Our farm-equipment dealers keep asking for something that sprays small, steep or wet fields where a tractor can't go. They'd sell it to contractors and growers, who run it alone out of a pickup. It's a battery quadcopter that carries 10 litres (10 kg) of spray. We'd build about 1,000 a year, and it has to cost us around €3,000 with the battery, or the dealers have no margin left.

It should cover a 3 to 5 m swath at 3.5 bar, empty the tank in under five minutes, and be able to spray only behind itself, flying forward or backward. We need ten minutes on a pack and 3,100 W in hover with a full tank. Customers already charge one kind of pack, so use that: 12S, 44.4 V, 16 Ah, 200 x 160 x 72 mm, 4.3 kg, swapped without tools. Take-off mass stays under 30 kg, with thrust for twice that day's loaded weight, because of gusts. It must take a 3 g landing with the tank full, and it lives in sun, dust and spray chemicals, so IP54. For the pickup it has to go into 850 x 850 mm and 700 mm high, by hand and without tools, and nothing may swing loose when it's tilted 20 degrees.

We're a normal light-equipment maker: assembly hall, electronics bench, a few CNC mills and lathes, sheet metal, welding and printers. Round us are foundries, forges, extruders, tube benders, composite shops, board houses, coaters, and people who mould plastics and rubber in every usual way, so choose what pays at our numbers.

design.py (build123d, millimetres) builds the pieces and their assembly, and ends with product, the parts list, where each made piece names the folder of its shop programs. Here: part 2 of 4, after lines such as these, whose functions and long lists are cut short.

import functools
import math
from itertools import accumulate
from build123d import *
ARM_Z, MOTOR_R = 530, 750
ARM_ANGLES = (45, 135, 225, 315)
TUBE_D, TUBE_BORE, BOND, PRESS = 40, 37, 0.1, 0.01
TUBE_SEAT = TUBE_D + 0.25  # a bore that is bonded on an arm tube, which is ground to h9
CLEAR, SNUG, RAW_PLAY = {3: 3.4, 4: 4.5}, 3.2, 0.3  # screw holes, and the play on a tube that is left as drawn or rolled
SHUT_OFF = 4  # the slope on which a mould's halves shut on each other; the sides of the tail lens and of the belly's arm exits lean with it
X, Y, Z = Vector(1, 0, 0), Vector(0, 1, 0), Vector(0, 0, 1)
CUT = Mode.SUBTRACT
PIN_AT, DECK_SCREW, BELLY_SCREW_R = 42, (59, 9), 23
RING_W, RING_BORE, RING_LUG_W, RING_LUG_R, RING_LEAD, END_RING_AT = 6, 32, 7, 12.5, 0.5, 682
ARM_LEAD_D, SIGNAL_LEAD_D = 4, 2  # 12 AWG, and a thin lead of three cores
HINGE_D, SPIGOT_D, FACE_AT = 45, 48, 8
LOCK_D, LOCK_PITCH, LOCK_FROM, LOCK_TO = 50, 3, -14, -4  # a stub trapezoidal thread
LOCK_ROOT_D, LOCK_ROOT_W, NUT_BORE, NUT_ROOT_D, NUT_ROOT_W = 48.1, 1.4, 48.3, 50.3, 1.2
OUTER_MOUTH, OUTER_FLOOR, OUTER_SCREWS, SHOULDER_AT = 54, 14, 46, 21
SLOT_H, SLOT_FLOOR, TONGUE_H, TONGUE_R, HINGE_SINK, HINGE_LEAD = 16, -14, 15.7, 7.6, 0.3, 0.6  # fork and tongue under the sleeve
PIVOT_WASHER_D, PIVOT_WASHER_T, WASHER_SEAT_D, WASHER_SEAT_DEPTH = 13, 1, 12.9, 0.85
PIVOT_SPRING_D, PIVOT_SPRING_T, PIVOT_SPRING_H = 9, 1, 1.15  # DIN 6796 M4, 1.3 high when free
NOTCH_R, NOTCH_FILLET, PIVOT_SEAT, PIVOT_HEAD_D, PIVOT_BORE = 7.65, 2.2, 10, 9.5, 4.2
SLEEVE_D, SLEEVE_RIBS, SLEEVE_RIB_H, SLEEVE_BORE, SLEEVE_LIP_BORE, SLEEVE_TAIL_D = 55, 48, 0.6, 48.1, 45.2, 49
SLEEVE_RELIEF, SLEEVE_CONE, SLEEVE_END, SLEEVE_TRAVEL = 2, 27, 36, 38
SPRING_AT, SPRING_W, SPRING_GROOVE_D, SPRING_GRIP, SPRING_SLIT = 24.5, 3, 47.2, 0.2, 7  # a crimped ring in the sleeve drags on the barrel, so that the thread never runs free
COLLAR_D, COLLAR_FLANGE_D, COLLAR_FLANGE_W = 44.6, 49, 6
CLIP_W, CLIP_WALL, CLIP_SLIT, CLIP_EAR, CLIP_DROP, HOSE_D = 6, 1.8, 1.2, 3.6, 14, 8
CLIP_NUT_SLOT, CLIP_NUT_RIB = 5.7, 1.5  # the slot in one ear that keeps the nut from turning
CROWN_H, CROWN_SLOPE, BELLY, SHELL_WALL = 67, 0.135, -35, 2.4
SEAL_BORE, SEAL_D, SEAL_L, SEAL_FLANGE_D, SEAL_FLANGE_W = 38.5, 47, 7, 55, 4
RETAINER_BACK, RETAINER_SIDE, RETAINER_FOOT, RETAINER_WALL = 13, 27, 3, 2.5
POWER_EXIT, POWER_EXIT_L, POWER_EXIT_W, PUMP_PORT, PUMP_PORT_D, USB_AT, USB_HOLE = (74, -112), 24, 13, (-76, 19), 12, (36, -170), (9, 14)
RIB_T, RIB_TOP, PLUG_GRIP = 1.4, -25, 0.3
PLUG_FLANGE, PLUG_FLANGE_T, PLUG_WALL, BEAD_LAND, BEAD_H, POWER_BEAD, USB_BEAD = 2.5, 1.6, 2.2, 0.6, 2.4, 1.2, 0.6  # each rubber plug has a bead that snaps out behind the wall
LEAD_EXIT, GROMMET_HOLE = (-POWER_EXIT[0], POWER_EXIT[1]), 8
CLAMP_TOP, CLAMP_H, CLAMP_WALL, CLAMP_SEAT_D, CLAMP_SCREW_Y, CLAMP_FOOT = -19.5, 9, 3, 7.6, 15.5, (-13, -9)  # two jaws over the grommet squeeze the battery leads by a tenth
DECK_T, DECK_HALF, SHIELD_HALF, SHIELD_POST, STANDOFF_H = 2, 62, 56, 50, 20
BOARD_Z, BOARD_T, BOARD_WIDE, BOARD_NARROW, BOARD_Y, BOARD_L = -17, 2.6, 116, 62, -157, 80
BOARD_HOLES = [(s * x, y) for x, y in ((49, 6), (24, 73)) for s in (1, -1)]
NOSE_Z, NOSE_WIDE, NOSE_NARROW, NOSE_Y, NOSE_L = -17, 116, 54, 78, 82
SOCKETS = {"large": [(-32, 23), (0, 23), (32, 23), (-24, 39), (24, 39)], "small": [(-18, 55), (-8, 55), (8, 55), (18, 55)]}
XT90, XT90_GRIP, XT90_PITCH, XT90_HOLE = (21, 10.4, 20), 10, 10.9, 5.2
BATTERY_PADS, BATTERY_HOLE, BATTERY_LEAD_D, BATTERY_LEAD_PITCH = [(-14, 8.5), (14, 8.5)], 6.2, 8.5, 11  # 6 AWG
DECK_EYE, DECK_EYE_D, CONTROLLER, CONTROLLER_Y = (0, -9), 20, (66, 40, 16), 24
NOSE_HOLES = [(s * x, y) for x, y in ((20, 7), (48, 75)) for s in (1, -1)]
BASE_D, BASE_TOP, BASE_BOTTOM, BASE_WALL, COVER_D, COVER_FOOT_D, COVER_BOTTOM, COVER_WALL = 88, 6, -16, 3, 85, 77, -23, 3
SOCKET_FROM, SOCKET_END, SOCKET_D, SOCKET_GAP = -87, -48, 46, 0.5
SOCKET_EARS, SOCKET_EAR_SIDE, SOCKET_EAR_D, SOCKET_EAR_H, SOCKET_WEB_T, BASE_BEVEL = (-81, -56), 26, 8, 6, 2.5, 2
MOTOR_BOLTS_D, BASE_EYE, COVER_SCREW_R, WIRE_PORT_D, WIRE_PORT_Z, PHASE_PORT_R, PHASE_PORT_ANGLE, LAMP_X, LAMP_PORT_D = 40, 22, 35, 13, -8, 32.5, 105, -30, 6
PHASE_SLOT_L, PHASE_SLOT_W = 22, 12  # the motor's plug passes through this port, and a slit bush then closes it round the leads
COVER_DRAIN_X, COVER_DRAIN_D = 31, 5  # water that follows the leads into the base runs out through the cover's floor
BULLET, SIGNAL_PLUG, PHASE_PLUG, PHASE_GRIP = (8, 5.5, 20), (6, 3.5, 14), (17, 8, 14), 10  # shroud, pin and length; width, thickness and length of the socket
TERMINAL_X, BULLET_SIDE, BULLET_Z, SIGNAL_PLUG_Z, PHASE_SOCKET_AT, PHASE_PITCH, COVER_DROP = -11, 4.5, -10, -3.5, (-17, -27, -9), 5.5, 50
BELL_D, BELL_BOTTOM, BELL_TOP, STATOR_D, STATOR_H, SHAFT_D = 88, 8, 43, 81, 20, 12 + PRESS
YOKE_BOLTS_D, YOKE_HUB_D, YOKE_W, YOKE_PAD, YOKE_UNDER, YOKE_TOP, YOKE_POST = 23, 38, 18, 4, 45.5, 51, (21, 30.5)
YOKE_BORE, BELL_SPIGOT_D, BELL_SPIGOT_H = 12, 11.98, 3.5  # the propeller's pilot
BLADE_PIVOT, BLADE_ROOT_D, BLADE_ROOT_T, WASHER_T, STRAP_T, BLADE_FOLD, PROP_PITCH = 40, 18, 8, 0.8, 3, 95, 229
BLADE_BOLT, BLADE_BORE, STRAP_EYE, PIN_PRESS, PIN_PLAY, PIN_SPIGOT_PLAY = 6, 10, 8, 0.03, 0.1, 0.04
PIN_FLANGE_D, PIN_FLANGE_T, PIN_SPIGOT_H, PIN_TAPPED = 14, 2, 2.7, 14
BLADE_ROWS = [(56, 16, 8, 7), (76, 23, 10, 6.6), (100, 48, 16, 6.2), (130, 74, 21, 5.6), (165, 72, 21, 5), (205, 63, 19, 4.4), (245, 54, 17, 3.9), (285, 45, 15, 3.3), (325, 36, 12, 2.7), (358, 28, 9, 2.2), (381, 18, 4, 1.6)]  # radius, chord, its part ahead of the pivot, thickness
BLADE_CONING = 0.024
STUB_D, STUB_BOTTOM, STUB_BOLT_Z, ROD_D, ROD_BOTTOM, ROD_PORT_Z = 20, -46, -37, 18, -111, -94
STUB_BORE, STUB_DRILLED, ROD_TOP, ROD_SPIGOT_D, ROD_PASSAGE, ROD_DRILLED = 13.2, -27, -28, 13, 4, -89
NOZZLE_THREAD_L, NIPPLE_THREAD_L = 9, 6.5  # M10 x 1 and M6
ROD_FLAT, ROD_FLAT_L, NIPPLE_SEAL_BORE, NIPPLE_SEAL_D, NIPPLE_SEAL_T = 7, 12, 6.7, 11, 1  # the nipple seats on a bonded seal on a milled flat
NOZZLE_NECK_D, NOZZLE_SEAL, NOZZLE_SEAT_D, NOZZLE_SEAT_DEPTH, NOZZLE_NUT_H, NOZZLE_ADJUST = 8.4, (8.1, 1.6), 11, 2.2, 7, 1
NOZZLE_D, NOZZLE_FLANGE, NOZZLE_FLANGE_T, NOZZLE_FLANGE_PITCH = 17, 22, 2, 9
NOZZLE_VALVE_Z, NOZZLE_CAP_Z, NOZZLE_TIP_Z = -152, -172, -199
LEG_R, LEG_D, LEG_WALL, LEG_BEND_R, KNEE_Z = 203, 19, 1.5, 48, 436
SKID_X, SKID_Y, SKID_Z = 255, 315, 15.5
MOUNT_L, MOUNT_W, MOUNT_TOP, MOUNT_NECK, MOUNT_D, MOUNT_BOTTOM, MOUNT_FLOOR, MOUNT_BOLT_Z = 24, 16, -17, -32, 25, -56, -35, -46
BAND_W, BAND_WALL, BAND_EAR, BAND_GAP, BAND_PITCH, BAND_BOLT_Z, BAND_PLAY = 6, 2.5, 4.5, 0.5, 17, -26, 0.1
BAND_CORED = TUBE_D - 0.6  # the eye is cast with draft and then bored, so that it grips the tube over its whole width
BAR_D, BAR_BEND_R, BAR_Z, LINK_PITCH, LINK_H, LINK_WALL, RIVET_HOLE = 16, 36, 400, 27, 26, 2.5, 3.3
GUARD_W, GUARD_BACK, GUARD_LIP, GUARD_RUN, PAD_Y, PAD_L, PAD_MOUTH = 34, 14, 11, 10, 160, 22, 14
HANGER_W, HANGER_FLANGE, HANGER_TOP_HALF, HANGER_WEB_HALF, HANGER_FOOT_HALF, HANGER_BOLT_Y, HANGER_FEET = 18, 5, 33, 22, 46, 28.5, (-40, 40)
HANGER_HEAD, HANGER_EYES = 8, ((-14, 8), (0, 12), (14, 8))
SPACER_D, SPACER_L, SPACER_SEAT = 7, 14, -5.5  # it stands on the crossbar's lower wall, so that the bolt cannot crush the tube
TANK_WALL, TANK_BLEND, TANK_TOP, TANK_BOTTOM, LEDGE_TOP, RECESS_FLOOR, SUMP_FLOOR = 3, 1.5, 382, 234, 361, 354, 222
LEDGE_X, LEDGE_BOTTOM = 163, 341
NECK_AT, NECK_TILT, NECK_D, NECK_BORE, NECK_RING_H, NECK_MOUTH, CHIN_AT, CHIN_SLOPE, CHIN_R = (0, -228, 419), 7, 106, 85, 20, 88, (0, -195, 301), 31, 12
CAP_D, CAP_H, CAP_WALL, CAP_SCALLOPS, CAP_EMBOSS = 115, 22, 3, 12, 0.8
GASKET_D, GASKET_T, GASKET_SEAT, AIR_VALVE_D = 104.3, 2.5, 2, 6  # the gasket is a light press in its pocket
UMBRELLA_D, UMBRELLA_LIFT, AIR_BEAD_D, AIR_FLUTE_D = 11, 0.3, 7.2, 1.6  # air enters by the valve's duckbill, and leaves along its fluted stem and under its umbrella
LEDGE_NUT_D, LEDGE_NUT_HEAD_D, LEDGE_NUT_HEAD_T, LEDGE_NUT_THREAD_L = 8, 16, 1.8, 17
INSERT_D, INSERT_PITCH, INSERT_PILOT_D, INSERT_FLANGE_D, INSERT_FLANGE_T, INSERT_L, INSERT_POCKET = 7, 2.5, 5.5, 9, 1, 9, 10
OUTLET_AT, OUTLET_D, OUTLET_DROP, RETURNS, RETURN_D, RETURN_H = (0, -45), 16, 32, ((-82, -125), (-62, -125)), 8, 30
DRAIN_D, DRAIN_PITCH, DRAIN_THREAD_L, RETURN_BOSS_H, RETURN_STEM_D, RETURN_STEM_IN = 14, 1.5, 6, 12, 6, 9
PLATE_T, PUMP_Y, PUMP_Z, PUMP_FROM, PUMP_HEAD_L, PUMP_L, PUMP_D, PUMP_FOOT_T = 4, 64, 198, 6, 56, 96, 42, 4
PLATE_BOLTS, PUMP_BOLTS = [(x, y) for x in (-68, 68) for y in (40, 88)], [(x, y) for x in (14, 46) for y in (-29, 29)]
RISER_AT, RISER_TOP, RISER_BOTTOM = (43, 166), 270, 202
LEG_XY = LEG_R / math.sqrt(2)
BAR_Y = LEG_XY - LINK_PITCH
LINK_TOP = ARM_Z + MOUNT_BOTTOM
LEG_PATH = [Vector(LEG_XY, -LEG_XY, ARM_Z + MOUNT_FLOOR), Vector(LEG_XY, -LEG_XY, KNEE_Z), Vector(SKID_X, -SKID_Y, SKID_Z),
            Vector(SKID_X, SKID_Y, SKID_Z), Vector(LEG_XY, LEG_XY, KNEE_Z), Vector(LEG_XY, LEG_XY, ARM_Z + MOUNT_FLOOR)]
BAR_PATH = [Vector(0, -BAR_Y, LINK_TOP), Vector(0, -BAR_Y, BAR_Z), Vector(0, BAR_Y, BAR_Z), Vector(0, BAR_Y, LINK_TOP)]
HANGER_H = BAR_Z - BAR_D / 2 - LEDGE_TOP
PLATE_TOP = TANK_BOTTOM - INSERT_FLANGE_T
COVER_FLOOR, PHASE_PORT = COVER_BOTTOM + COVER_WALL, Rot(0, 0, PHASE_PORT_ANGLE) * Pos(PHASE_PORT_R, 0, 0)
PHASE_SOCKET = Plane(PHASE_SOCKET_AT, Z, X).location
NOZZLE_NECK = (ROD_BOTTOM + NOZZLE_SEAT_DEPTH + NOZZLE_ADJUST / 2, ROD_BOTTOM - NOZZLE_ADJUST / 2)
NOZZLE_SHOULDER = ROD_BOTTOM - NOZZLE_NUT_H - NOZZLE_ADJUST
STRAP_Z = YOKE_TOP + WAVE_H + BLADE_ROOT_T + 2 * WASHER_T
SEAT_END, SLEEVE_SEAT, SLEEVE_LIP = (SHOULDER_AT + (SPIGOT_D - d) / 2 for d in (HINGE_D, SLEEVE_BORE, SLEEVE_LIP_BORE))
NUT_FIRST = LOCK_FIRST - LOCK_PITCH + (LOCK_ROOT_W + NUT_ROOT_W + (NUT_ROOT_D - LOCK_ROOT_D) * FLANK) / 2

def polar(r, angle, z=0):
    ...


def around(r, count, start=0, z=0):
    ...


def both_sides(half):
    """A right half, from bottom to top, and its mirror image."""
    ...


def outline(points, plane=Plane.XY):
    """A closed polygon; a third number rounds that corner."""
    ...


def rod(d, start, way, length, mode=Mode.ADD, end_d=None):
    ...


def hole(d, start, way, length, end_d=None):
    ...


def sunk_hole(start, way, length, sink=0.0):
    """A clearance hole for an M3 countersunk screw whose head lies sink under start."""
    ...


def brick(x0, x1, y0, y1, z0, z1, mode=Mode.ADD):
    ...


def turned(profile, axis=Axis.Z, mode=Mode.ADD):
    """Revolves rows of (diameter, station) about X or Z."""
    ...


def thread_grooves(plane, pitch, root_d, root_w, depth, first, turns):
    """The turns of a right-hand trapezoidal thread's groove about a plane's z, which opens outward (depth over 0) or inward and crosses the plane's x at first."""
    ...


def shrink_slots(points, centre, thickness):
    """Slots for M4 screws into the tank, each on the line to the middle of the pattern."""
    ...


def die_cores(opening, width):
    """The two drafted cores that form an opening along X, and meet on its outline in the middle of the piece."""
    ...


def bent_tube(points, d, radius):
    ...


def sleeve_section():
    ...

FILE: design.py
def make_lock_sleeve():
    with BuildPart() as sleeve:
        extrude(outline(sleeve_section(), Plane.YZ.offset(LOCK_FROM)), SLEEVE_END - LOCK_FROM)
        turned([(NUT_BORE, LOCK_FROM), (SLEEVE_D + 1, LOCK_FROM), (SLEEVE_D + 1, SLEEVE_CONE - 0.5), (SLEEVE_TAIL_D, SLEEVE_CONE + 3), (SLEEVE_TAIL_D, SLEEVE_END), (SLEEVE_LIP_BORE, SLEEVE_END), (SLEEVE_LIP_BORE, SLEEVE_LIP),
                (SLEEVE_BORE, SLEEVE_SEAT), (SLEEVE_BORE, SLEEVE_RELIEF), (NUT_ROOT_D + 0.3, SLEEVE_RELIEF), (NUT_ROOT_D + 0.3, LOCK_TO), (NUT_BORE, LOCK_TO)], Axis.X, Mode.INTERSECT)
        hole(SPRING_GROOVE_D, X * SPRING_AT, X, SPRING_W)
        for groove in thread_grooves(Plane.YZ, LOCK_PITCH, NUT_ROOT_D, NUT_ROOT_W, -1.3, NUT_FIRST, 5):
            add(groove, mode=CUT)
    return sleeve.part


def ring(bore, d, start, end, axis=Axis.Z):
    with BuildPart() as part:
        turned([(bore, start), (d, start), (d, end), (bore, end)], axis)
    return part.part


def make_spring_ring():
    with BuildPart() as spring:
        add(ring(HINGE_D - SPRING_GRIP, SPRING_GROOVE_D, SPRING_AT + 0.05, SPRING_AT + SPRING_W - 0.05, Axis.X))
        brick(SPRING_AT, SPRING_AT + SPRING_W, -SPRING_SLIT / 2, SPRING_SLIT / 2, 0, SPRING_GROOVE_D, CUT)
    return spring.part


def make_pivot_washer():
    return ring(PIVOT_BORE, PIVOT_WASHER_D, 0, PIVOT_WASHER_T)


def make_pivot_spring():
    with BuildPart() as spring:
        turned([(4.3, PIVOT_SPRING_H - PIVOT_SPRING_T), (PIVOT_SPRING_D, 0), (PIVOT_SPRING_D, PIVOT_SPRING_T), (4.3, PIVOT_SPRING_H)])
    return spring.part


def make_stop_collar():
    stop, bore = SLEEVE_END + SLEEVE_TRAVEL, TUBE_SEAT
    end = stop + COLLAR_FLANGE_W
    with BuildPart() as collar:
        turned([(bore, OUTER_MOUTH), (COLLAR_D, OUTER_MOUTH), (COLLAR_D, stop), (COLLAR_FLANGE_D, stop), (COLLAR_FLANGE_D, end - 1.5), (COLLAR_FLANGE_D - 3, end), (bore + 1, end), (bore, end - 0.5)], Axis.X)
    return collar.part


def clip_screw_z(d):
    return -d / 2 - CLIP_WALL - 3.4


def hose_clip_blank(d):
    """A slit ring for a tube of diameter d; its ears end in the two jaws that carry the hose."""
    hose = -d / 2 - CLIP_DROP
    with BuildPart() as clip:
        with BuildSketch(Plane.YZ):
            Circle(d / 2 + CLIP_WALL)
            with Locations((-CLIP_NUT_RIB / 2, hose / 2)):
                Rectangle(2 * CLIP_EAR + CLIP_NUT_RIB, -hose)
            with Locations((-CLIP_EAR, clip_screw_z(d))):
                Rectangle(CLIP_NUT_RIB, CLIP_NUT_SLOT, align=(Align.MAX, Align.CENTER), mode=CUT)
            with Locations((0, hose)):
                Circle(HOSE_D / 2 + 1.6)
                Circle(HOSE_D / 2 + 0.1, mode=CUT)
            Circle(d / 2, mode=CUT)
            with Locations((0, hose / 2)):
                Rectangle(CLIP_SLIT, -hose, mode=CUT)
            with Locations((0, hose - HOSE_D / 2)):
                Rectangle(0.7 * HOSE_D, HOSE_D, mode=CUT)
        extrude(amount=CLIP_W / 2, both=True)
    return clip.part


def hose_clip(d):
    with BuildPart() as clip:
        add(hose_clip_blank(d))
        hole(CLEAR[3], (0, -CLIP_EAR, clip_screw_z(d)), Y, 2 * CLIP_EAR)
    return clip.part


def make_arm_clip():
    return hose_clip(TUBE_D)


def make_leg_clip():
    return hose_clip(LEG_D)


def make_arm_seal():
    with BuildPart() as seal:
        turned([(SEAL_BORE, -SEAL_L), (SEAL_D, -SEAL_L), (SEAL_D, 0), (SEAL_FLANGE_D, 0), (SEAL_FLANGE_D, SEAL_FLANGE_W, 2.5), (SEAL_BORE, SEAL_FLANGE_W)], Axis.X)
    return seal.part


def arm_retainer_blank():
    with BuildPart() as retainer:
        with BuildSketch(Plane.YZ):
            Circle(TUBE_D / 2 + RETAINER_WALL)
            Rectangle(2 * RETAINER_SIDE + 8, 2 * RETAINER_FOOT)
            Circle(TUBE_D / 2, mode=CUT)
            Rectangle(80, 40, align=(Align.CENTER, Align.MAX), mode=CUT)
        extrude(amount=BAND_W / 2, both=True)
    return retainer.part


def make_arm_retainer():
    with BuildPart() as retainer:
        add(arm_retainer_blank())
        for s in (1, -1):
            hole(SNUG, (0, s * RETAINER_SIDE, 0), Z, RETAINER_FOOT)
    return retainer.part


# Inside the shell

def plate(points, thickness, holes):
    with BuildPart() as part:
        extrude(outline(points), thickness)
        for x, y, d in holes:
            hole(d, (x, y, 0), Z, thickness)
    return part.part


def deck_screws():
    return [Vector(*DECK_SCREW).rotate(Axis.Z, a) for a in ARM_ANGLES]


SHIELD_POSTS = [(x, y) for x in (SHIELD_POST, -SHIELD_POST) for y in (SHIELD_POST, -SHIELD_POST)]


def make_controller_plate():
    holes = [*((p.X, p.Y, CLEAR[3]) for p in deck_screws()), *((*p, CLEAR[3]) for p in SHIELD_POSTS), (*DECK_EYE, DECK_EYE_D)]
    return plate(both_sides([(DECK_HALF, -DECK_HALF, 14), (DECK_HALF, DECK_HALF, 14)]), DECK_T, holes)


def make_shield_plate():
    half = [(18, -SHIELD_HALF - 18, 5), (SHIELD_HALF, -SHIELD_HALF, 5), (SHIELD_HALF, SHIELD_HALF, 5), (26, SHIELD_HALF, 3), (26, SHIELD_HALF - 16, 4)]
    return plate(both_sides(half), DECK_T, [(*p, CLEAR[3]) for p in SHIELD_POSTS])


def make_nose_plate():
    return plate(both_sides([(NOSE_NARROW / 2, 0, 4), (NOSE_WIDE / 2, NOSE_L, 4)]), DECK_T, [(*p, CLEAR[3]) for p in NOSE_HOLES])


BOARD_OUTLINE = both_sides([(BOARD_WIDE / 2, 0), (BOARD_WIDE / 2, 8), (BOARD_NARROW / 2, BOARD_L)])


def make_distribution_board():
    pins = [(x + s * XT90_PITCH / 2, y, XT90_HOLE) for x, y in SOCKETS["large"] for s in (1, -1)]  # XT90
    pins += [(x, y + s * 2.5, 1.8) for x, y in SOCKETS["small"] for s in (1, -1)]  # XT30
    return plate(BOARD_OUTLINE, BOARD_T, [*((*p, SNUG) for p in BOARD_HOLES), *((*p, BATTERY_HOLE) for p in BATTERY_PADS), *pins])


def case(length, width, height, radius=3, sockets=()):
    """A module's case, standing on z = 0; sockets are (x, side along y, width) of its plug housings."""
    with BuildPart() as part:
        with BuildSketch():
            RectangleRounded(length, width, radius)
        extrude(amount=height)
        chamfer(part.edges().group_by(Axis.Z)[-1], 0.6)
        for x, side, w in sockets:
            with Locations((x, side * width / 2, height / 2)):
                Box(w, 4, 6)
    return part.part


def make_flight_controller():
    return case(*CONTROLLER, sockets=((0, -1, 18), (-22, -1, 14), (22, -1, 14), (-16, 1, 14), (16, 1, 14)))


def make_power_module():
    return case(44, 26, 14, sockets=((0, -1, 14),))


def make_receiver():
    return case(46, 28, 12, sockets=((0, -1, 14),))


def make_compass():
    return case(24, 18, 9, 2, ((0, -1, 10),))


def make_status_lamp():
    return case(44, 8, 14, 2, ((0, 1, 8),))


def make_usb_socket():
    with BuildPart() as socket:
        add(case(18, 19, 16, 2))
        with BuildSketch():
            RectangleRounded(*(size + 2 * USB_BEAD + 0.8 for size in USB_HOLE), 2)
        extrude(amount=BEAD_H + 0.4, mode=CUT)  # the room for the cap's bead
        brick(-1.4, 1.4, -4.2, 4.2, 0, BEAD_H + 7, CUT)  # USB-C mouth
    return socket.part


def make_antenna():
    with BuildPart() as antenna:
        turned([(0, 0), (54, 0), (54, 12, 5), (0, 12)])
    return antenna.part


def power_connector(length, width, height, grip=0):
    """A keyed socket of that height, or with grip the plug that stands in it."""
    def keyed(inset, z):
        x, y = length / 2 - inset, width / 2 - inset
        return outline([(-x, -y), (x, -y, 0.7 * y), (x, y, 0.7 * y), (-x, y)], Plane.XY.offset(z))

    with BuildPart() as part:
        extrude(keyed(0, height if grip else 0), grip or height)
        extrude(keyed(0.8 - PRESS * bool(grip), height / 2), height / 2, mode=Mode.ADD if grip else CUT)
    return part.part


def make_large_socket():
    return power_connector(*XT90)


def make_large_plug():
    return power_connector(*XT90, XT90_GRIP)


def make_blanking_plug():
    return power_connector(*XT90, 3)


def lead_connector(d, pin, length, lead, male):
    """One half of a connector in a lead, along x; the halves meet at the origin, and the lead enters from behind."""
    with BuildPart() as half:
        turned([(0, 0), (d, 0), (d, -length, 1), (lead, -length), (lead, 4 - length), (0, 4 - length)], Axis.X)
        rod(pin + PRESS * male, (0, 0, 0), X if male else -X, length / 2, Mode.ADD if male else CUT)
    return half.part


def make_bullet_plug():
    return lead_connector(*BULLET, ARM_LEAD_D, True)


def make_bullet_socket():
    return lead_connector(*BULLET, ARM_LEAD_D, False)


def make_signal_plug():
    return lead_connector(*SIGNAL_PLUG, SIGNAL_LEAD_D, True)


def make_phase_plug():
    return power_connector(*PHASE_PLUG, PHASE_GRIP)


def make_small_socket():
    return power_connector(10.2, 5.2, 10)  # XT30


def make_small_plug():
    return power_connector(10.2, 5.2, 10, 6)


def make_standoff():
    with BuildPart() as standoff:
        with BuildSketch():
            RegularPolygon(2.75, 6, major_radius=False)
            Circle(1.5, mode=CUT)
        extrude(amount=STANDOFF_H)
    return standoff.part

def belly_plug(width, length, radius, bead, holes=()):
    """A rubber plug whose groove takes the shell's wall; one without holes is hollow, so that its bead can give."""
    def section(grow, z):
        with BuildSketch(Plane.XY.offset(z)) as sketch:
            if 2 * radius < width:
                RectangleRounded(width + 2 * grow, length + 2 * grow, max(radius + grow, 0.5))
            else:
                SlotOverall(length + 2 * grow, width + 2 * grow, rotation=90)
        return sketch.sketch

    with BuildPart() as plug:
        extrude(section(PLUG_FLANGE, 0), -PLUG_FLANGE_T)
        extrude(section(PLUG_GRIP / 2, 0), SHELL_WALL)
        extrude(section(bead, SHELL_WALL), BEAD_LAND)
        loft([section(bead, SHELL_WALL + BEAD_LAND), section(-0.3, SHELL_WALL + BEAD_H)])
        for y in holes:
            hole(GROMMET_HOLE, (0, y, -PLUG_FLANGE_T), Z, PLUG_FLANGE_T + SHELL_WALL + BEAD_H)
        if not holes:
            extrude(section(-PLUG_WALL, 0.4), SHELL_WALL + BEAD_H, mode=CUT)
    return plug.part


def make_power_plug():
    return belly_plug(POWER_EXIT_W, POWER_EXIT_L, POWER_EXIT_W / 2, POWER_BEAD)


def make_power_grommet():
    return belly_plug(POWER_EXIT_W, POWER_EXIT_L, POWER_EXIT_W / 2, POWER_BEAD, (-BATTERY_LEAD_PITCH / 2, BATTERY_LEAD_PITCH / 2))


def make_usb_cap():
    return belly_plug(*USB_HOLE, 1.5, USB_BEAD)


def lead_clamp_blank():
    """One of two equal jaws, which close solid on x = 0; z = 0 is its top, and its foot stands on a boss of the shell."""
    leads = [(0, s * BATTERY_LEAD_PITCH / 2) for s in (1, -1)]
    with BuildPart() as jaw:
        with BuildSketch():
            Rectangle(2 * CLAMP_WALL, 2 * CLAMP_SCREW_Y + 8)
            with Locations(*leads):
                Circle(CLAMP_SEAT_D / 2 + CLAMP_WALL)
            with Locations(*leads):
                Circle(CLAMP_SEAT_D / 2, mode=CUT)
            split(bisect_by=Plane.YZ, keep=Keep.BOTTOM)
        extrude(amount=-CLAMP_H)
        draft(jaw.faces().filter_by(Plane.XY, reverse=True), Plane.XY, -0.6)
        with BuildSketch():
            SlotCenterPoint(leads[1], CLAMP_FOOT, 8)
            with Locations(leads[1]):
                Circle(CLAMP_SEAT_D / 2 + 1, mode=CUT)
            with Locations(CLAMP_FOOT):
                Circle(SNUG / 2, mode=CUT)
            split(bisect_by=Plane.YZ.offset(-CLAMP_WALL), keep=Keep.BOTTOM)
        extrude(amount=-CLAMP_WALL)
    return jaw.part


def make_lead_clamp():
    with BuildPart() as jaw:
        add(lead_clamp_blank())
        for s in (1, -1):
            hole(CLEAR[3], (0, s * CLAMP_SCREW_Y, -CLAMP_H / 2), -X, CLAMP_WALL)
    return jaw.part


def make_belly_connector():
    with BuildPart() as connector:
        turned([(0, -12), (11, -12), (13, -2), (17, -2), (17, 0), (PUMP_PORT_D, 0), (PUMP_PORT_D, 10), (0, 10)])
    return connector.part


def make_connector_nut():
    with BuildPart() as nut:
        with BuildSketch():
            RegularPolygon(7, 6, major_radius=False)
            Circle(PUMP_PORT_D / 2, mode=CUT)
        extrude(amount=3)
    return nut.part


# Drive unit

def socket_ears():
    return [(x, s * SOCKET_EAR_SIDE) for x in SOCKET_EARS for s in (1, -1)]


def socket_half(side, end):
    """Half of the tube socket with its ears, above (1) or below (-1) the arm's axis, drafted away from the split."""
    split_plane, web = Plane.XY.offset(side * SOCKET_GAP), SOCKET_EAR_SIDE + 1
    with BuildPart() as half:
        rod(SOCKET_D, (SOCKET_FROM, 0, 0), X, end - SOCKET_FROM)
        rod(SOCKET_D + 1.6, (SOCKET_FROM + 3, 0, 0), X, 6)
        extrude(outline([(SOCKET_FROM, -40), (end, -40), (end, 40), (SOCKET_FROM, 40)], split_plane), 30, dir=Z * side, taper=1.5, mode=Mode.INTERSECT)
        with BuildSketch(split_plane) as ears:
            with Locations(*[(x, 0) for x in SOCKET_EARS]):
                SlotCenterToCenter(2 * SOCKET_EAR_SIDE, SOCKET_EAR_D, rotation=90)
        extrude(ears.sketch, SOCKET_EAR_H, dir=Z * side, taper=2)
        extrude(outline([(SOCKET_EARS[0], -web), (SOCKET_EARS[1], -web), (SOCKET_EARS[1], web), (SOCKET_EARS[0], web)], split_plane), SOCKET_WEB_T, dir=Z * side, taper=2)
        add(tube_room(side), mode=CUT)
    return half.part


def tube_room(side):
    """The tube's room in a socket half; both ends lean, the open one where the die's halves shut on each other."""
    with BuildPart() as room:
        rod(TUBE_D, (SOCKET_FROM - 5, 0, 0), X, SOCKET_END - SOCKET_FROM + 6)
        split(bisect_by=Plane((SOCKET_FROM, 0, side * TUBE_D / 2), z_dir=X.rotate(Axis.Y, side * SHUT_OFF)))
        split(bisect_by=Plane((SOCKET_END, 0, side * TUBE_D / 2), z_dir=(-1, 0, -side * 0.026)))
    return room.part


def base_room(grow=0.0):
    d = BASE_D - 2 * BASE_WALL + 2 * grow
    with BuildPart() as room:
        turned([(0, BASE_BOTTOM), (d - 1, BASE_BOTTOM), (d - 2, BASE_TOP - BASE_WALL + grow, 1), (0, BASE_TOP - BASE_WALL + grow)])
    return room.part


def motor_base_blank():
    with BuildPart() as room:
        add(base_room())
        with BuildSketch(Plane.XY.offset(BASE_BOTTOM)):
            with PolarLocations(COVER_SCREW_R + 5, 4, 45):
                SlotCenterToCenter(10, 6.6)
        extrude(amount=BASE_TOP - BASE_BOTTOM, taper=-1.5, mode=CUT)
    with BuildSketch(Plane.YZ) as slot:
        SlotOverall(PHASE_SLOT_L, PHASE_SLOT_W)
    with BuildPart() as base:
        turned([(0, BASE_BOTTOM), (BASE_D - 0.8, BASE_BOTTOM), (BASE_D, -SOCKET_GAP), (BASE_D - 0.3, BASE_TOP - BASE_BEVEL), (BASE_D - 0.3 - 2 * BASE_BEVEL, BASE_TOP), (0, BASE_TOP)])
        add(socket_half(-1, -COVER_D / 2 - 0.3))
        extrude(outline([(SOCKET_END + 1, -16), (0, -16), (0, 16), (SOCKET_END + 1, 16)], Plane.XY.offset(-SOCKET_GAP)), -SOCKET_GAP - BASE_BOTTOM, dir=-Z, taper=1.5)
        add(room.part, mode=CUT)
        add(PHASE_PORT * Pos(0, 0, BASE_TOP - BASE_WALL / 2) * Rot(0, 90, 0) * die_cores(slot.sketch, BASE_WALL), mode=CUT)
        for p in around(MOTOR_BOLTS_D / 2, 4, 45, BASE_TOP):
            hole(CLEAR[4], p, -Z, BASE_WALL)
    return base.part


def make_motor_base():
    with BuildPart() as base:
        add(motor_base_blank())
        hole(BASE_EYE, (0, 0, BASE_TOP), -Z, BASE_WALL)
        hole(WIRE_PORT_D, (SOCKET_END - 2, 0, WIRE_PORT_Z), X, 12)
        for p in around(COVER_SCREW_R, 4, 45, BASE_BOTTOM):
            hole(3, p, Z, 8)
            hole(2.5, p, Z, 11)
        for x, y in socket_ears():
            hole(3, (x, y, 0), -Z, 8)
    return base.part


def socket_cap_blank():
    return socket_half(1, -BELL_D / 2 - 1.2)


def make_socket_cap():
    with BuildPart() as cap:
        add(socket_cap_blank())
        for x, y in socket_ears():
            hole(CLEAR[3], (x, y, 0), Z, SOCKET_EAR_H + 1)
        sunk_hole((END_RING_AT - MOTOR_R, 0, SOCKET_D / 2), -Z, 5, HINGE_SINK)
    return cap.part


def motor_cover_blank():
    floor = COVER_FLOOR
    with BuildPart() as cover:
        turned([(0, floor), (COVER_FOOT_D - 3, floor, 1), (COVER_D - 5, BASE_BOTTOM), (COVER_D, BASE_BOTTOM), (COVER_D - 0.2, BASE_BOTTOM - 1.5), (COVER_FOOT_D + 3, BASE_BOTTOM - 2), (COVER_FOOT_D + 2, COVER_BOTTOM, 1),
                (STUB_D + 1, COVER_BOTTOM, 2), (STUB_D, STUB_BOTTOM), (STUB_BORE - 1, STUB_BOTTOM), (STUB_BORE - 2.4, COVER_BOTTOM), (0, COVER_BOTTOM)])
        for p in around(COVER_SCREW_R, 4, 45, floor):
            rod(8, p, Z, BASE_BOTTOM - floor, end_d=7.6)
    return cover.part


def make_motor_cover():
    with BuildPart() as cover:
        add(motor_cover_blank())
        hole(LAMP_PORT_D, (LAMP_X, 0, COVER_BOTTOM), Z, COVER_WALL)
        hole(COVER_DRAIN_D, (COVER_DRAIN_X, 0, COVER_BOTTOM), Z, COVER_WALL)
        turned([(0, STUB_BOTTOM), (STUB_BORE, STUB_BOTTOM), (STUB_BORE, STUB_DRILLED), (0, STUB_DRILLED + 0.3 * STUB_BORE)], mode=CUT)
        for p in around(COVER_SCREW_R, 4, 45, COVER_BOTTOM):
            hole(CLEAR[3], p, Z, 8)
        hole(CLEAR[3], (0, -STUB_D, STUB_BOLT_Z), Y, 2 * STUB_D)
    return cover.part


def make_cable_bush():
    with BuildPart() as bush:
        turned([(10.5, -1), (15, -1), (15, 0), (WIRE_PORT_D + 0.4, 0), (WIRE_PORT_D + 0.4, 8), (10.5, 8)], Axis.X)
    return bush.part


def make_phase_bush():
    with BuildPart() as bush:
        for over, height in ((2, 1), (0.4, -5)):  # flange and body
            with BuildSketch():
                SlotOverall(PHASE_SLOT_L + over, PHASE_SLOT_W + over, rotation=90)
            extrude(amount=height)
        hole(9.5, Z, -Z, 6)
    return bush.part


def make_arm_lamp():
    with BuildPart() as lamp:
        with BuildSketch():
            with Locations((-2, 0)):
                SlotOverall(40, 16, rotation=90)
        extrude(amount=-14)
        fillet(lamp.edges().group_by(Axis.Z)[0], 6)
    return lamp.part


def make_speed_controller():
    """Plus is a pin and minus a socket, so that the poles cannot be swapped."""
    top, (_, pin, length), (x, y, _) = COVER_FLOOR + 3, BULLET, PHASE_SOCKET_AT
    with BuildPart() as controller:
        brick(-16, 24, -19, 19, COVER_FLOOR, top)
        brick(x, x + PHASE_PLUG[2], y - PHASE_PLUG[1] / 2, -19, COVER_FLOOR, top)
        add(PHASE_SOCKET * power_connector(*PHASE_PLUG))
        for fet_x, fet_y in ((-12, 14), (-5, 14), (-12, -14), (-5, -14), (18, -7), (18, 0), (18, 7)):
            brick(fet_x - 2.5, fet_x + 2.5, fet_y - 3, fet_y + 3, top, top + 2)
        for s in (1, -1):
            rod(10, (8, s * 11, top), Z, 13)
        brick(TERMINAL_X, TERMINAL_X + 12, -9.5, 9.5, top, BULLET_Z + 5)
        brick(TERMINAL_X, TERMINAL_X + 8, -3.5, 3.5, BULLET_Z + 5, SIGNAL_PLUG_Z + 3.5)
        rod(pin + PRESS, (TERMINAL_X, BULLET_SIDE, BULLET_Z), -X, length / 2)
        hole(pin, (TERMINAL_X, -BULLET_SIDE, BULLET_Z), X, length / 2)
        hole(SIGNAL_PLUG[1], (TERMINAL_X, 0, SIGNAL_PLUG_Z), X, SIGNAL_PLUG[2] / 2)
    return controller.part


STATOR_Z, BEARINGS_Z, BEARING = 15, (BASE_TOP, 31), (12, 24, 6)  # two 6901 bearings


def stator_teeth():
    with BuildSketch(Plane.XY.offset(STATOR_Z)) as teeth:
        with PolarLocations(STATOR_D / 2 - 6, 36):
            Rectangle(11.9, 3.4)
    return teeth.sketch


def make_motor_stator():
    (low, high), seat, width, top = BEARINGS_Z, BEARING[1] - PRESS, BEARING[2], STATOR_Z + STATOR_H
    with BuildPart() as stator:
        turned([(seat, low), (50, low), (50, low + 7), (30, low + 7), (30, 23), (53, 23), (53, STATOR_Z), (60, STATOR_Z), (60, top), (53, top), (53, 27), (30, 27), (30, high + width), (seat, high + width), (seat, high), (21, high), (21, low + width), (seat, low + width)])
        extrude(stator_teeth(), STATOR_H)
        for p in around(MOTOR_BOLTS_D / 2, 4, 45, low):
            hole(4, p, Z, 7)
    return stator.part


def make_motor_winding():
    with BuildPart() as winding:
        turned([(61, STATOR_Z - 3), (77, STATOR_Z - 3), (77, STATOR_Z + STATOR_H + 2), (61, STATOR_Z + STATOR_H + 2)])
        extrude(stator_teeth(), STATOR_H, mode=CUT)
    return winding.part


def make_motor_bell():
    seat, top = BEARINGS_Z[1] + BEARING[2], STATOR_Z + STATOR_H
    with BuildPart() as bell:
        turned([(0, BASE_TOP + 10), (4, BASE_TOP + 10), (4, BASE_TOP), (SHAFT_D, BASE_TOP), (SHAFT_D, seat), (15, seat), (15, seat + 0.8), (32, seat + 0.8), (34, BELL_TOP - 2.5), (BELL_D - 3.5, BELL_TOP - 2.5), (BELL_D - 3.5, top), (STATOR_D + 1, top), (STATOR_D + 1, STATOR_Z),
                (BELL_D - 3.5, STATOR_Z), (BELL_D - 3.5, BELL_BOTTOM), (BELL_D - 0.6, BELL_BOTTOM), (BELL_D - 0.6, top + 1), (BELL_D, top + 1.6), (BELL_D, BELL_TOP - 1), (BELL_D - 2, BELL_TOP),
                (BELL_SPIGOT_D, BELL_TOP), (BELL_SPIGOT_D, BELL_TOP + BELL_SPIGOT_H - 0.5), (BELL_SPIGOT_D - 1, BELL_TOP + BELL_SPIGOT_H), (0, BELL_TOP + BELL_SPIGOT_H)])
        for p in around(YOKE_BOLTS_D / 2, 4, 45, BELL_TOP):
            hole(3, p, -Z, 6)
    return bell.part


def make_bearing_inner():
    return ring(BEARING[0], 15.8, 0, BEARING[2])


def make_bearing_outer():
    return ring(15.8, BEARING[1], 0, BEARING[2])


def make_shaft_washer():
    return ring(4.3, 15, -1.5, 0)


def make_blade_yoke():
    pad = BELL_TOP + YOKE_PAD
    with BuildPart() as yoke:
        with BuildSketch(Plane.XY.offset(BELL_TOP)) as foot:
            SlotCenterToCenter(2 * BLADE_PIVOT, YOKE_W)
            Circle(YOKE_HUB_D / 2)
            fillet([v for v in foot.vertices() if abs(math.hypot(v.X, v.Y) - YOKE_HUB_D / 2) < 0.01 and abs(v.Y) > 1], 5)
        extrude(amount=YOKE_PAD)
        for reach, top in ((BLADE_PIVOT + YOKE_W, YOKE_TOP), (YOKE_POST[1], STRAP_Z)):
            with BuildSketch(Plane.XY.offset(pad)):
                SlotCenterToCenter(2 * BLADE_PIVOT, YOKE_W)
                Rectangle(2 * reach, YOKE_W, mode=Mode.INTERSECT)
                Rectangle(2 * YOKE_POST[0], YOKE_W, mode=CUT)
            extrude(amount=top - pad)
        for p in around(YOKE_BOLTS_D / 2, 4, 45, BELL_TOP):
            hole(CLEAR[3], p, Z, YOKE_PAD)
        hole(YOKE_BORE, Z * BELL_TOP, Z, YOKE_PAD)
        for s in (1, -1):
            brick(*sorted((s * YOKE_POST[1], s * (BLADE_PIVOT + YOKE_W))), -YOKE_W, YOKE_W, BELL_TOP, YOKE_UNDER, CUT)
            hole(BLADE_BORE, (s * BLADE_PIVOT, 0, YOKE_UNDER), Z, YOKE_TOP - YOKE_UNDER)
    return yoke.part


def blade_pin_rows():
    """The pin's outside from its spigot down to its flange."""
    top, spigot, journal, seat = STRAP_Z + PIN_SPIGOT_H, STRAP_EYE - PIN_SPIGOT_PLAY, BLADE_BORE - PIN_PLAY, BLADE_BORE + PIN_PRESS
    return [(spigot - 0.6, top), (spigot, top - 0.3), (spigot, STRAP_Z), (journal - 0.4, STRAP_Z), (journal, STRAP_Z - 0.2), (journal, YOKE_TOP), (seat, YOKE_TOP - 0.5), (seat, YOKE_UNDER),
            (PIN_FLANGE_D, YOKE_UNDER), (PIN_FLANGE_D, YOKE_UNDER - PIN_FLANGE_T)]


def make_blade_pin():
    rows, core = blade_pin_rows(), BLADE_BOLT - 1
    top, bottom = rows[0][1], rows[-1][1]
    with BuildPart() as pin:
        turned([*rows, (core, bottom), (core, top - PIN_TAPPED), (BLADE_BOLT, top - PIN_TAPPED), (BLADE_BOLT, top)])
    return pin.part


def make_blade_strap():
    with BuildPart() as strap:
        with BuildSketch():
            SlotCenterToCenter(2 * BLADE_PIVOT, YOKE_W - 4)
            with Locations((BLADE_PIVOT, 0), (-BLADE_PIVOT, 0)):
                Circle(YOKE_W / 2)
                Circle(STRAP_EYE / 2, mode=CUT)
            with Locations((15, 0), (-15, 0)):
                SlotOverall(16, 5, mode=CUT)
            Circle(2.5, mode=CUT)
        extrude(amount=STRAP_T)
    return strap.part


@functools.cache
def make_left_blade():
    """For a rotor that turns anticlockwise; the origin is the middle of its pivot."""
    aerofoil = [(0, 0), (0.06, 0.36), (0.3, 0.62), (0.65, 0.46), (0.94, 0.14), (1, 0), (0.94, -0.08), (0.65, -0.2), (0.3, -0.38), (0.06, -0.28)]
    with BuildPart() as blade:
        sections, root = [], BLADE_ROWS[0][0]
        for r, chord, ahead, thick in BLADE_ROWS:
            angle = math.degrees(math.atan(PROP_PITCH / (math.tau * r))) * min((r - root) / 50, 1)
            points = [Vector(r - BLADE_PIVOT, ahead - s * chord, (t - 0.12) * thick).rotate(Axis.X, angle) + Z * (BLADE_CONING * (r - root)) for s, t in aerofoil]
            sections.append(Face(Wire([Edge.make_spline(points, periodic=True, parameters=[0, 1, 3, 5.5, 7.6, 8.3, 9, 11.1, 13.6, 15.6, 16.6])])))
        loft(sections)
        with BuildSketch():
            Circle(BLADE_ROOT_D / 2)
            Rectangle(19, BLADE_ROOT_D - 1, align=(Align.MIN, Align.CENTER))
            Circle(BLADE_BORE / 2, mode=CUT)
        extrude(amount=BLADE_ROOT_T / 2, both=True)
    return blade.part


def make_right_blade():
    with BuildPart() as blade:
        add(make_left_blade().mirror(Plane.XZ))
    return blade.part


def nozzle_seat_rows():
    """The O-ring's seat in the rod's mouth, with its lead-in."""
    return [(NOZZLE_SEAT_D + 0.5, ROD_BOTTOM), (NOZZLE_SEAT_D, ROD_BOTTOM + 0.4), (NOZZLE_SEAT_D, ROD_BOTTOM + NOZZLE_SEAT_DEPTH)]


def make_nozzle_rod():
    seat, tapped, port = ROD_BOTTOM + NOZZLE_SEAT_DEPTH, ROD_BOTTOM + NOZZLE_THREAD_L + 1, Vector(-ROD_FLAT, 0, ROD_PORT_Z)
    with BuildPart() as tube:
        turned([(0, ROD_TOP), (ROD_SPIGOT_D - 1, ROD_TOP), (ROD_SPIGOT_D, ROD_TOP - 0.5), (ROD_SPIGOT_D, STUB_BOTTOM), (ROD_D, STUB_BOTTOM), (ROD_D, ROD_BOTTOM + 0.5), (ROD_D - 1, ROD_BOTTOM), *nozzle_seat_rows(),
                (10, seat), (10, tapped), (9, tapped), (9, tapped + 1.6), (ROD_PASSAGE, tapped + 3.1), (ROD_PASSAGE, ROD_DRILLED - 1.2), (0, ROD_DRILLED)])  # M10 x 1 for the nozzle body
        hole(CLEAR[3], (0, -ROD_D, STUB_BOLT_Z), Y, 2 * ROD_D)
        brick(-ROD_D, -ROD_FLAT, -ROD_D, ROD_D, ROD_PORT_Z - ROD_FLAT_L / 2, ROD_PORT_Z + ROD_FLAT_L / 2, CUT)
        hole(6, port, X, NIPPLE_THREAD_L + 0.5)
        hole(5, port, X, NIPPLE_THREAD_L + 2.2)
        hole(5, port + X * (NIPPLE_THREAD_L + 2.2), X, 1.4, 0.3)
    return tube.part


def nozzle_flange(top):
    brick(-NOZZLE_FLANGE / 2, NOZZLE_FLANGE / 2, -NOZZLE_FLANGE / 2, NOZZLE_FLANGE / 2, top - NOZZLE_FLANGE_T, top)


def make_nozzle_nut():
    with BuildPart() as nut:
        rod(NOZZLE_D, Z * ROD_BOTTOM, -Z, NOZZLE_NUT_H)
        nozzle_flange(ROD_BOTTOM)
        hole(10, Z * ROD_BOTTOM, -Z, NOZZLE_NUT_H)
    return nut.part


def make_nozzle_seal():
    bore, cord = NOZZLE_SEAL
    with BuildPart() as seal:
        Torus((bore + cord) / 2, cord / 2)
    return seal.part


def make_nozzle_body():
    with BuildPart() as body:
        turned([(0, ROD_BOTTOM + NOZZLE_THREAD_L), (10, ROD_BOTTOM + NOZZLE_THREAD_L), (10, NOZZLE_NECK[0]), *((NOZZLE_NECK_D, z) for z in NOZZLE_NECK), (10, NOZZLE_NECK[1]), (10, NOZZLE_SHOULDER),
                (NOZZLE_D, NOZZLE_SHOULDER), (NOZZLE_D, ROD_BOTTOM - 20), (15, ROD_BOTTOM - 28), (14, NOZZLE_CAP_Z - 8), (0, NOZZLE_CAP_Z - 8)])
        nozzle_flange(ROD_BOTTOM - NOZZLE_FLANGE_PITCH)
        brick(-1.2, 1.2, -NOZZLE_D / 2, NOZZLE_D / 2, NOZZLE_CAP_Z + 4, ROD_BOTTOM - 22)  # a rib down each side
        rod(13, (0, 0, NOZZLE_VALVE_Z), -X, 15)
        rod(31, (-15, 0, NOZZLE_VALVE_Z), -X, 9)
        rod(28, (-24, 0, NOZZLE_VALVE_Z), -X, 14, end_d=24)
        for a in range(0, 360, 60):
            rod(3, Vector(-23, 13.2, 0).rotate(Axis.X, a) + Z * NOZZLE_VALVE_Z, -X, 12)
        hole(4, (0, 0, ROD_BOTTOM + NOZZLE_THREAD_L), -Z, 100)
    return body.part


def make_valve_button():
    with BuildPart() as button:
        rod(15, (-38, 0, NOZZLE_VALVE_Z), -X, 1.2)
    return button.part


def make_nozzle_cap():
    z = NOZZLE_CAP_Z
    with BuildPart() as cap:
        turned([(14, z), (25, z, 2), (25, z - 15), (19, z - 17), (18, z - 21), (11, z - 21), (10, NOZZLE_TIP_Z, 2), (1.2, NOZZLE_TIP_Z), (6, z - 21), (6, z - 8), (14, z - 8)])
        for s in (1, -1):
            extrude(outline([(s * 11, z - 3), (s * 18, z - 6), (s * 18, z - 19), (s * 11, z - 16)], Plane.YZ), 2.5, both=True)
        brick(-0.4, 0.4, -6, 6, NOZZLE_TIP_Z, NOZZLE_TIP_Z + 1.5, CUT)  # the slit that spreads the fan
    return cap.part


def make_hose_nipple():
    with BuildPart() as nipple:
        turned([(3, -NIPPLE_THREAD_L), (6, -NIPPLE_THREAD_L), (6, 0), (NIPPLE_SEAL_D, 0), (NIPPLE_SEAL_D, 1.5), (9, 2), (9, 8), (3, 8)])
    return nipple.part


def make_nipple_seal():
    """Steel ring and rubber lip are drawn as one, as tightened"""
    return ring(NIPPLE_SEAL_BORE, NIPPLE_SEAL_D, -NIPPLE_SEAL_T, 0)


def make_nipple_nut():
    with BuildPart() as nut:
        with BuildSketch(Plane.XY.offset(8)):
            RegularPolygon(5.5, 6, major_radius=False)
        extrude(amount=9)
        rod(10.5, (0, 0, 17), Z, 5)
        hole(4, (0, 0, 8), Z, 4)
        hole(HOSE_D, (0, 0, 12), Z, 10)
    return nut.part


# Legs

def make_leg_mount():
    with BuildPart() as mount:
        turned([(0, MOUNT_NECK), (MOUNT_D, MOUNT_NECK), (MOUNT_D, MOUNT_BOTTOM), (LEG_D + RAW_PLAY + 1, MOUNT_BOTTOM), (LEG_D + RAW_PLAY, MOUNT_BOTTOM + 0.5), (LEG_D + RAW_PLAY, MOUNT_FLOOR), (0, MOUNT_FLOOR)])
        brick(-MOUNT_L / 2, MOUNT_L / 2, -MOUNT_W / 2, MOUNT_W / 2, MOUNT_NECK, MOUNT_TOP)
        hole(TUBE_D, (-MOUNT_L, 0, 0), X, 2 * MOUNT_L)
        for s in (1, -1):
            hole(CLEAR[3], (s * BAND_PITCH / 2, -MOUNT_W, BAND_BOLT_Z), Y, 2 * MOUNT_W)
        hole(CLEAR[4], (0, -MOUNT_D, MOUNT_BOLT_Z), Y, 2 * MOUNT_D)
    return mount.part


BAND_OUTSIDE = MOUNT_W / 2 + BAND_GAP + BAND_EAR


def leg_band_blank():
    drop = 4.5 - BAND_BOLT_Z
    with BuildPart() as band:
        with BuildSketch(Plane.YZ):
            Circle(TUBE_D / 2 + BAND_WALL)
            add(outline(both_sides([(BAND_OUTSIDE, -drop), (BAND_OUTSIDE, BAND_BOLT_Z + 3.5), (BAND_OUTSIDE + 5, -13)])))
        extrude(amount=BAND_W / 2, both=True)
        with BuildSketch(Plane.YZ) as eye:
            Circle(BAND_CORED / 2)
            Rectangle(MOUNT_W + 2 * BAND_GAP, drop + 1, align=(Align.CENTER, Align.MAX))
        add(die_cores(eye.sketch, BAND_W), mode=CUT)
    return band.part


def make_leg_band():
    with BuildPart() as band:
        add(leg_band_blank())
        hole(TUBE_D + BAND_PLAY, X * -BAND_W, X, 2 * BAND_W)
        hole(SNUG, (0, -TUBE_D, BAND_BOLT_Z), Y, 2 * TUBE_D)
    return band.part


def make_leg_frame():
    with BuildPart() as frame:
        add(bent_tube(LEG_PATH, LEG_D, LEG_BEND_R))
        for s in (1, -1):
            across = polar(1, s * 45 + 90)
            hole(CLEAR[4], Vector(LEG_XY, s * LEG_XY, ARM_Z + MOUNT_BOLT_Z) - across * LEG_D, across, 2 * LEG_D)
            hole(RIVET_HOLE, (LEG_XY, s * LEG_XY, LINK_TOP - LINK_H / 2), X, LEG_D)
    return frame.part


def make_crossbar():
    with BuildPart() as bar:
        add(bent_tube(BAR_PATH, BAR_D, BAR_BEND_R))
        for s in (1, -1):
            hole(RIVET_HOLE, (0, s * BAR_Y, LINK_TOP - LINK_H / 2), X, BAR_D)
            hole(CLEAR[4], (0, s * HANGER_BOLT_Y, BAR_Z), -Z, BAR_D)
            hole(SPACER_D + 0.2, (0, s * HANGER_BOLT_Y, BAR_Z), Z, BAR_D)
    return bar.part


def make_crossbar_spacer():
    return ring(4.3, SPACER_D, SPACER_SEAT, SPACER_SEAT + SPACER_L)


def make_tube_plug():
    rib = BAR_D - 2 * LEG_WALL + 0.4
    with BuildPart() as plug:
        turned([(0, 1.5), (BAR_D, 1.5, 1), (BAR_D, 0), (rib, 0), (rib, -8), (9, -8), (9, 0), (0, 0)])
    return plug.part


def link_section():
    with BuildSketch() as section:
        with Locations((0, LINK_PITCH / 2)):
            Rectangle(6, LINK_PITCH)
        for y, d in ((0, LEG_D), (LINK_PITCH, BAR_D)):
            with Locations((0, y)):
                Circle(d / 2 + LINK_WALL)
                Circle((d + RAW_PLAY) / 2, mode=CUT)
    return section.sketch


def make_crossbar_link():
    with BuildPart() as link:
        extrude(link_section(), LINK_H / 2, both=True)
        for y in (0, LINK_PITCH):
            hole(RIVET_HOLE, (0, y, 0), X, LEG_D)
    return link.part


SKID_TURN = (LEG_PATH[2] - LEG_PATH[1]).get_angle(Y)


def make_corner_guard():
    """Its origin is the centre of the skid's bend, and x points through the bend's middle."""
    ends = [polar(LEG_BEND_R, s * SKID_TURN / 2) for s in (-1, 1)]
    runs = [polar(GUARD_RUN, s * (SKID_TURN / 2 + 90)) for s in (-1, 1)]
    start = Plane(ends[0] + runs[0], x_dir=ends[0], z_dir=-runs[0])
    with BuildSketch() as section:
        add(outline([(-GUARD_LIP, -GUARD_W / 2, 3), (GUARD_BACK, -GUARD_W / 2, 12), (GUARD_BACK, GUARD_W / 2, 12), (-GUARD_LIP, GUARD_W / 2, 3)]))
        Circle((LEG_D + BOND) / 2, mode=CUT)
        Rectangle(LEG_D, LEG_D + BOND, align=(Align.MAX, Align.CENTER), mode=CUT)
    with BuildPart() as guard:
        with BuildLine() as path:
            Line(start.origin, ends[0])
            ThreePointArc(ends[0], (LEG_BEND_R, 0), ends[1])
            Line(ends[1], ends[1] + runs[1])
        sweep(start * section.sketch, path.wire())
    return guard.part


def make_skid_pad():
    with BuildPart() as pad:
        with BuildSketch():
            Circle(SKID_Z)
            Circle((LEG_D + BOND) / 2, mode=CUT)
            Rectangle(PAD_MOUTH, SKID_Z, align=(Align.CENTER, Align.MIN), mode=CUT)
        extrude(amount=PAD_L / 2, both=True)
    return pad.part


def make_tank_hanger():
    under = HANGER_H - HANGER_HEAD
    half = [(HANGER_FOOT_HALF, 0), (HANGER_FOOT_HALF, HANGER_FLANGE), (HANGER_WEB_HALF, HANGER_FLANGE, 4.2), (HANGER_WEB_HALF, under, 4.2), (HANGER_TOP_HALF, under), (HANGER_TOP_HALF, HANGER_H)]
    with BuildPart() as hanger:
        extrude(outline(both_sides(half), Plane.YZ), HANGER_W / 2, both=True)
        for y, d in HANGER_EYES:
            hole(d, (-HANGER_W, y, HANGER_H / 2), X, 2 * HANGER_W)
        shrink_slots([(0, y) for y in HANGER_FEET], (-LEG_XY, 0), HANGER_FLANGE)
        for s in (1, -1):
            hole(4, (0, s * HANGER_BOLT_Y, HANGER_H), -Z, HANGER_HEAD)
    return hanger.part


# On and under the tank

def make_cap_gasket():
    return ring(NECK_BORE, GASKET_D, 0, GASKET_T)

def make_air_valve():
    seat, stem = CAP_WALL - CAP_EMBOSS, AIR_VALVE_D + PLUG_GRIP
    under = seat + UMBRELLA_LIFT
    with BuildPart() as valve:
        turned([(2, CAP_WALL), (UMBRELLA_D - 3, CAP_WALL), (UMBRELLA_D, under), (UMBRELLA_D, seat), (UMBRELLA_D - 1, seat), (UMBRELLA_D - 1.6, under), (stem, under),
                (stem, 0), (AIR_BEAD_D, 0), (AIR_BEAD_D, -0.5), (5, -2), (2.4, -8), (0, -8), (0, -7), (2, -2)])
        with BuildSketch(Plane.XY.offset(under)):
            with PolarLocations(stem / 2, 3):
                Circle(AIR_FLUTE_D / 2)
        extrude(amount=-6, mode=CUT)
    return valve.part


def make_tank_insert():
    with BuildPart() as insert:
        turned([(4, INSERT_FLANGE_T), (INSERT_FLANGE_D, INSERT_FLANGE_T), (INSERT_FLANGE_D, 0), (INSERT_D, 0), (INSERT_D, 1.5 - INSERT_L), (INSERT_PILOT_D - 0.2, -INSERT_L), (4, -INSERT_L)])
    return insert.part


def make_ledge_nut():
    """Its barrel is as long as the ledge is thick, so that the screw clamps metal on metal."""
    top = LEDGE_TOP - LEDGE_BOTTOM
    with BuildPart() as nut:
        turned([(0, -LEDGE_NUT_HEAD_T), (LEDGE_NUT_HEAD_D, -LEDGE_NUT_HEAD_T, 1), (LEDGE_NUT_HEAD_D, 0), (LEDGE_NUT_D, 0), (LEDGE_NUT_D, top - 0.3), (LEDGE_NUT_D - 0.6, top),
                (4, top), (4, top - LEDGE_NUT_THREAD_L), (0, top - LEDGE_NUT_THREAD_L)])
        with BuildSketch(Plane.XY.offset(-LEDGE_NUT_HEAD_T)):
            RegularPolygon(2, 6, major_radius=False)
        extrude(amount=3.5, mode=CUT)
    return nut.part


def pump_bolts():
    return [(s * (PUMP_FROM + x), PUMP_Y + y) for s in (1, -1) for x, y in PUMP_BOLTS]


def make_pump_plate():
    x, y = RISER_AT
    edge = [(-78, 26, 6), (78, 26, 6), (78, 102, 6), (x + 12, 102, 6), (x + 12, y + 12, 11), (x - 12, y + 12, 11), (x - 12, 102, 6), (-78, 102, 6)]
    with BuildPart() as part:
        add(plate(edge, PLATE_T, [*((*p, 4) for p in pump_bolts()), (x, y, 12.5), (-36, PUMP_Y, 36), (36, PUMP_Y, 36)]))
        shrink_slots(PLATE_BOLTS, (0, PUMP_Y), PLATE_T)
    return part.part


PUMP_FOOT, PUMP_PORT_X, PUMP_PORT_Y, PUMP_BLEED = PLATE_TOP - PLATE_T - PUMP_Z, 30, 37, (23, -28, 14)


def make_pump_body():
    with BuildPart() as pump:
        turned([(0, 0), (30, 0), (30, 4), (46, 4, 3), (46, PUMP_HEAD_L), (PUMP_D, PUMP_HEAD_L), (PUMP_D, PUMP_L, 3), (0, PUMP_L)], Axis.X)
        brick(8, PUMP_HEAD_L - 4, -35, 35, PUMP_FOOT - PUMP_FOOT_T, PUMP_FOOT)
        brick(8, PUMP_HEAD_L - 4, -18, 18, 0, PUMP_FOOT - PUMP_FOOT_T)
        for x, d in ((6.5, 46), (PUMP_HEAD_L - 3, 46), (PUMP_L - 10, PUMP_D)):  # the seams of valve cover, head and end cap
            turned([(d - 1, x), (d + 0.4, x), (d + 0.4, x + 0.6), (d - 1, x + 0.6)], Axis.X, CUT)
        for a in (135, 225):
            rod(8, Vector(6, 0, 23).rotate(Axis.X, a), X, PUMP_HEAD_L - 8)
            rod(5.5, Vector(6, 0, 23).rotate(Axis.X, a), -X, 3)  # the heads of the screws through the pump head
            rod(5.5, Vector(PUMP_HEAD_L - 2, 0, 23).rotate(Axis.X, a), X, 4.5)
        rod(14, (PUMP_PORT_X, -PUMP_PORT_Y, 0), Y, 2 * PUMP_PORT_Y)
        rod(9, PUMP_BLEED, Y, -2 * PUMP_BLEED[1])  # the bleed ports; the spare one is plugged
        turned([(0, 46), (5.05, 46), (5.05, PUMP_HEAD_L + 3.95), (32, PUMP_HEAD_L + 3.95), (32, PUMP_L - 7.95), (5.05, PUMP_L - 7.95), (5.05, PUMP_L - 3), (0, PUMP_L - 3)], Axis.X, CUT)
        hole(8, (PUMP_PORT_X, -PUMP_PORT_Y, 0), Y, 2 * PUMP_PORT_Y)
        for x, y in PUMP_BOLTS:
            hole(CLEAR[4], (x, y, PUMP_FOOT), -Z, PUMP_FOOT_T)
    return pump.part


def make_pump_rotor():
    with BuildPart() as rotor:
        turned([(0, 47), (5, 47), (5, PUMP_HEAD_L + 4), (30, PUMP_HEAD_L + 4), (30, PUMP_L - 8), (5, PUMP_L - 8), (5, PUMP_L - 4), (0, PUMP_L - 4)], Axis.X)
    return rotor.part


def fitting(legs, bore=6):
    """A hose fitting: each leg is (start, way, length, diameter), and ends in the collet of a push-in port."""
    with BuildPart() as part:
        for start, way, length, d in legs:
            rod(d, start, way, length - 3)
            rod(d - 2.5, Vector(start) + way * (length - 3), way, 1.5)
            rod(d - 0.5, Vector(start) + way * (length - 1.5), way, 1.5)
        for start, way, length, d in legs:
            hole(bore, start, way, length)
    return part.part


OUTLET_PORTS, OUTLET_REACH, OUTLET_FOOT = [polar(1, 90 - s * 35) for s in (1, -1)], 28, -OUTLET_DROP - 13


def make_tank_outlet():
    with BuildPart() as outlet:
        turned([(0, OUTLET_FOOT), (20, OUTLET_FOOT), (20, -10), (26, -8), (26, 0), (OUTLET_D, 0), (OUTLET_D, TANK_WALL), (0, TANK_WALL)])
        add(fitting([((0, 0, -OUTLET_DROP), way, OUTLET_REACH, 17) for way in OUTLET_PORTS], 10))
        hole(12, Z * TANK_WALL, -Z, TANK_WALL - OUTLET_FOOT)
        hole(DRAIN_D, Z * OUTLET_FOOT, Z, DRAIN_THREAD_L + 1)
        for way in OUTLET_PORTS:
            hole(10, (0, 0, -OUTLET_DROP), way, OUTLET_REACH)
    return outlet.part


def make_drain_plug():
    """It carries the strainer, an open basket whose mesh is drawn as its windows"""
    top = -OUTLET_FOOT - 10
    with BuildPart() as plug:
        turned([(0, -4), (20, -4, 1), (20, 0), (DRAIN_D, 0), (DRAIN_D, DRAIN_THREAD_L), (11.6, DRAIN_THREAD_L), (11.6, top), (9.6, top), (9.6, 2), (0, 2)])
        with Locations(*[Rot(0, 0, a) * Pos(0, 0, (DRAIN_THREAD_L + top) / 2) for a in (45, 135)]):
            Box(DRAIN_D, 5.5, top - DRAIN_THREAD_L - 4, mode=CUT)
        brick(-9, 9, -1.5, 1.5, -7, -4)
    return plug.part
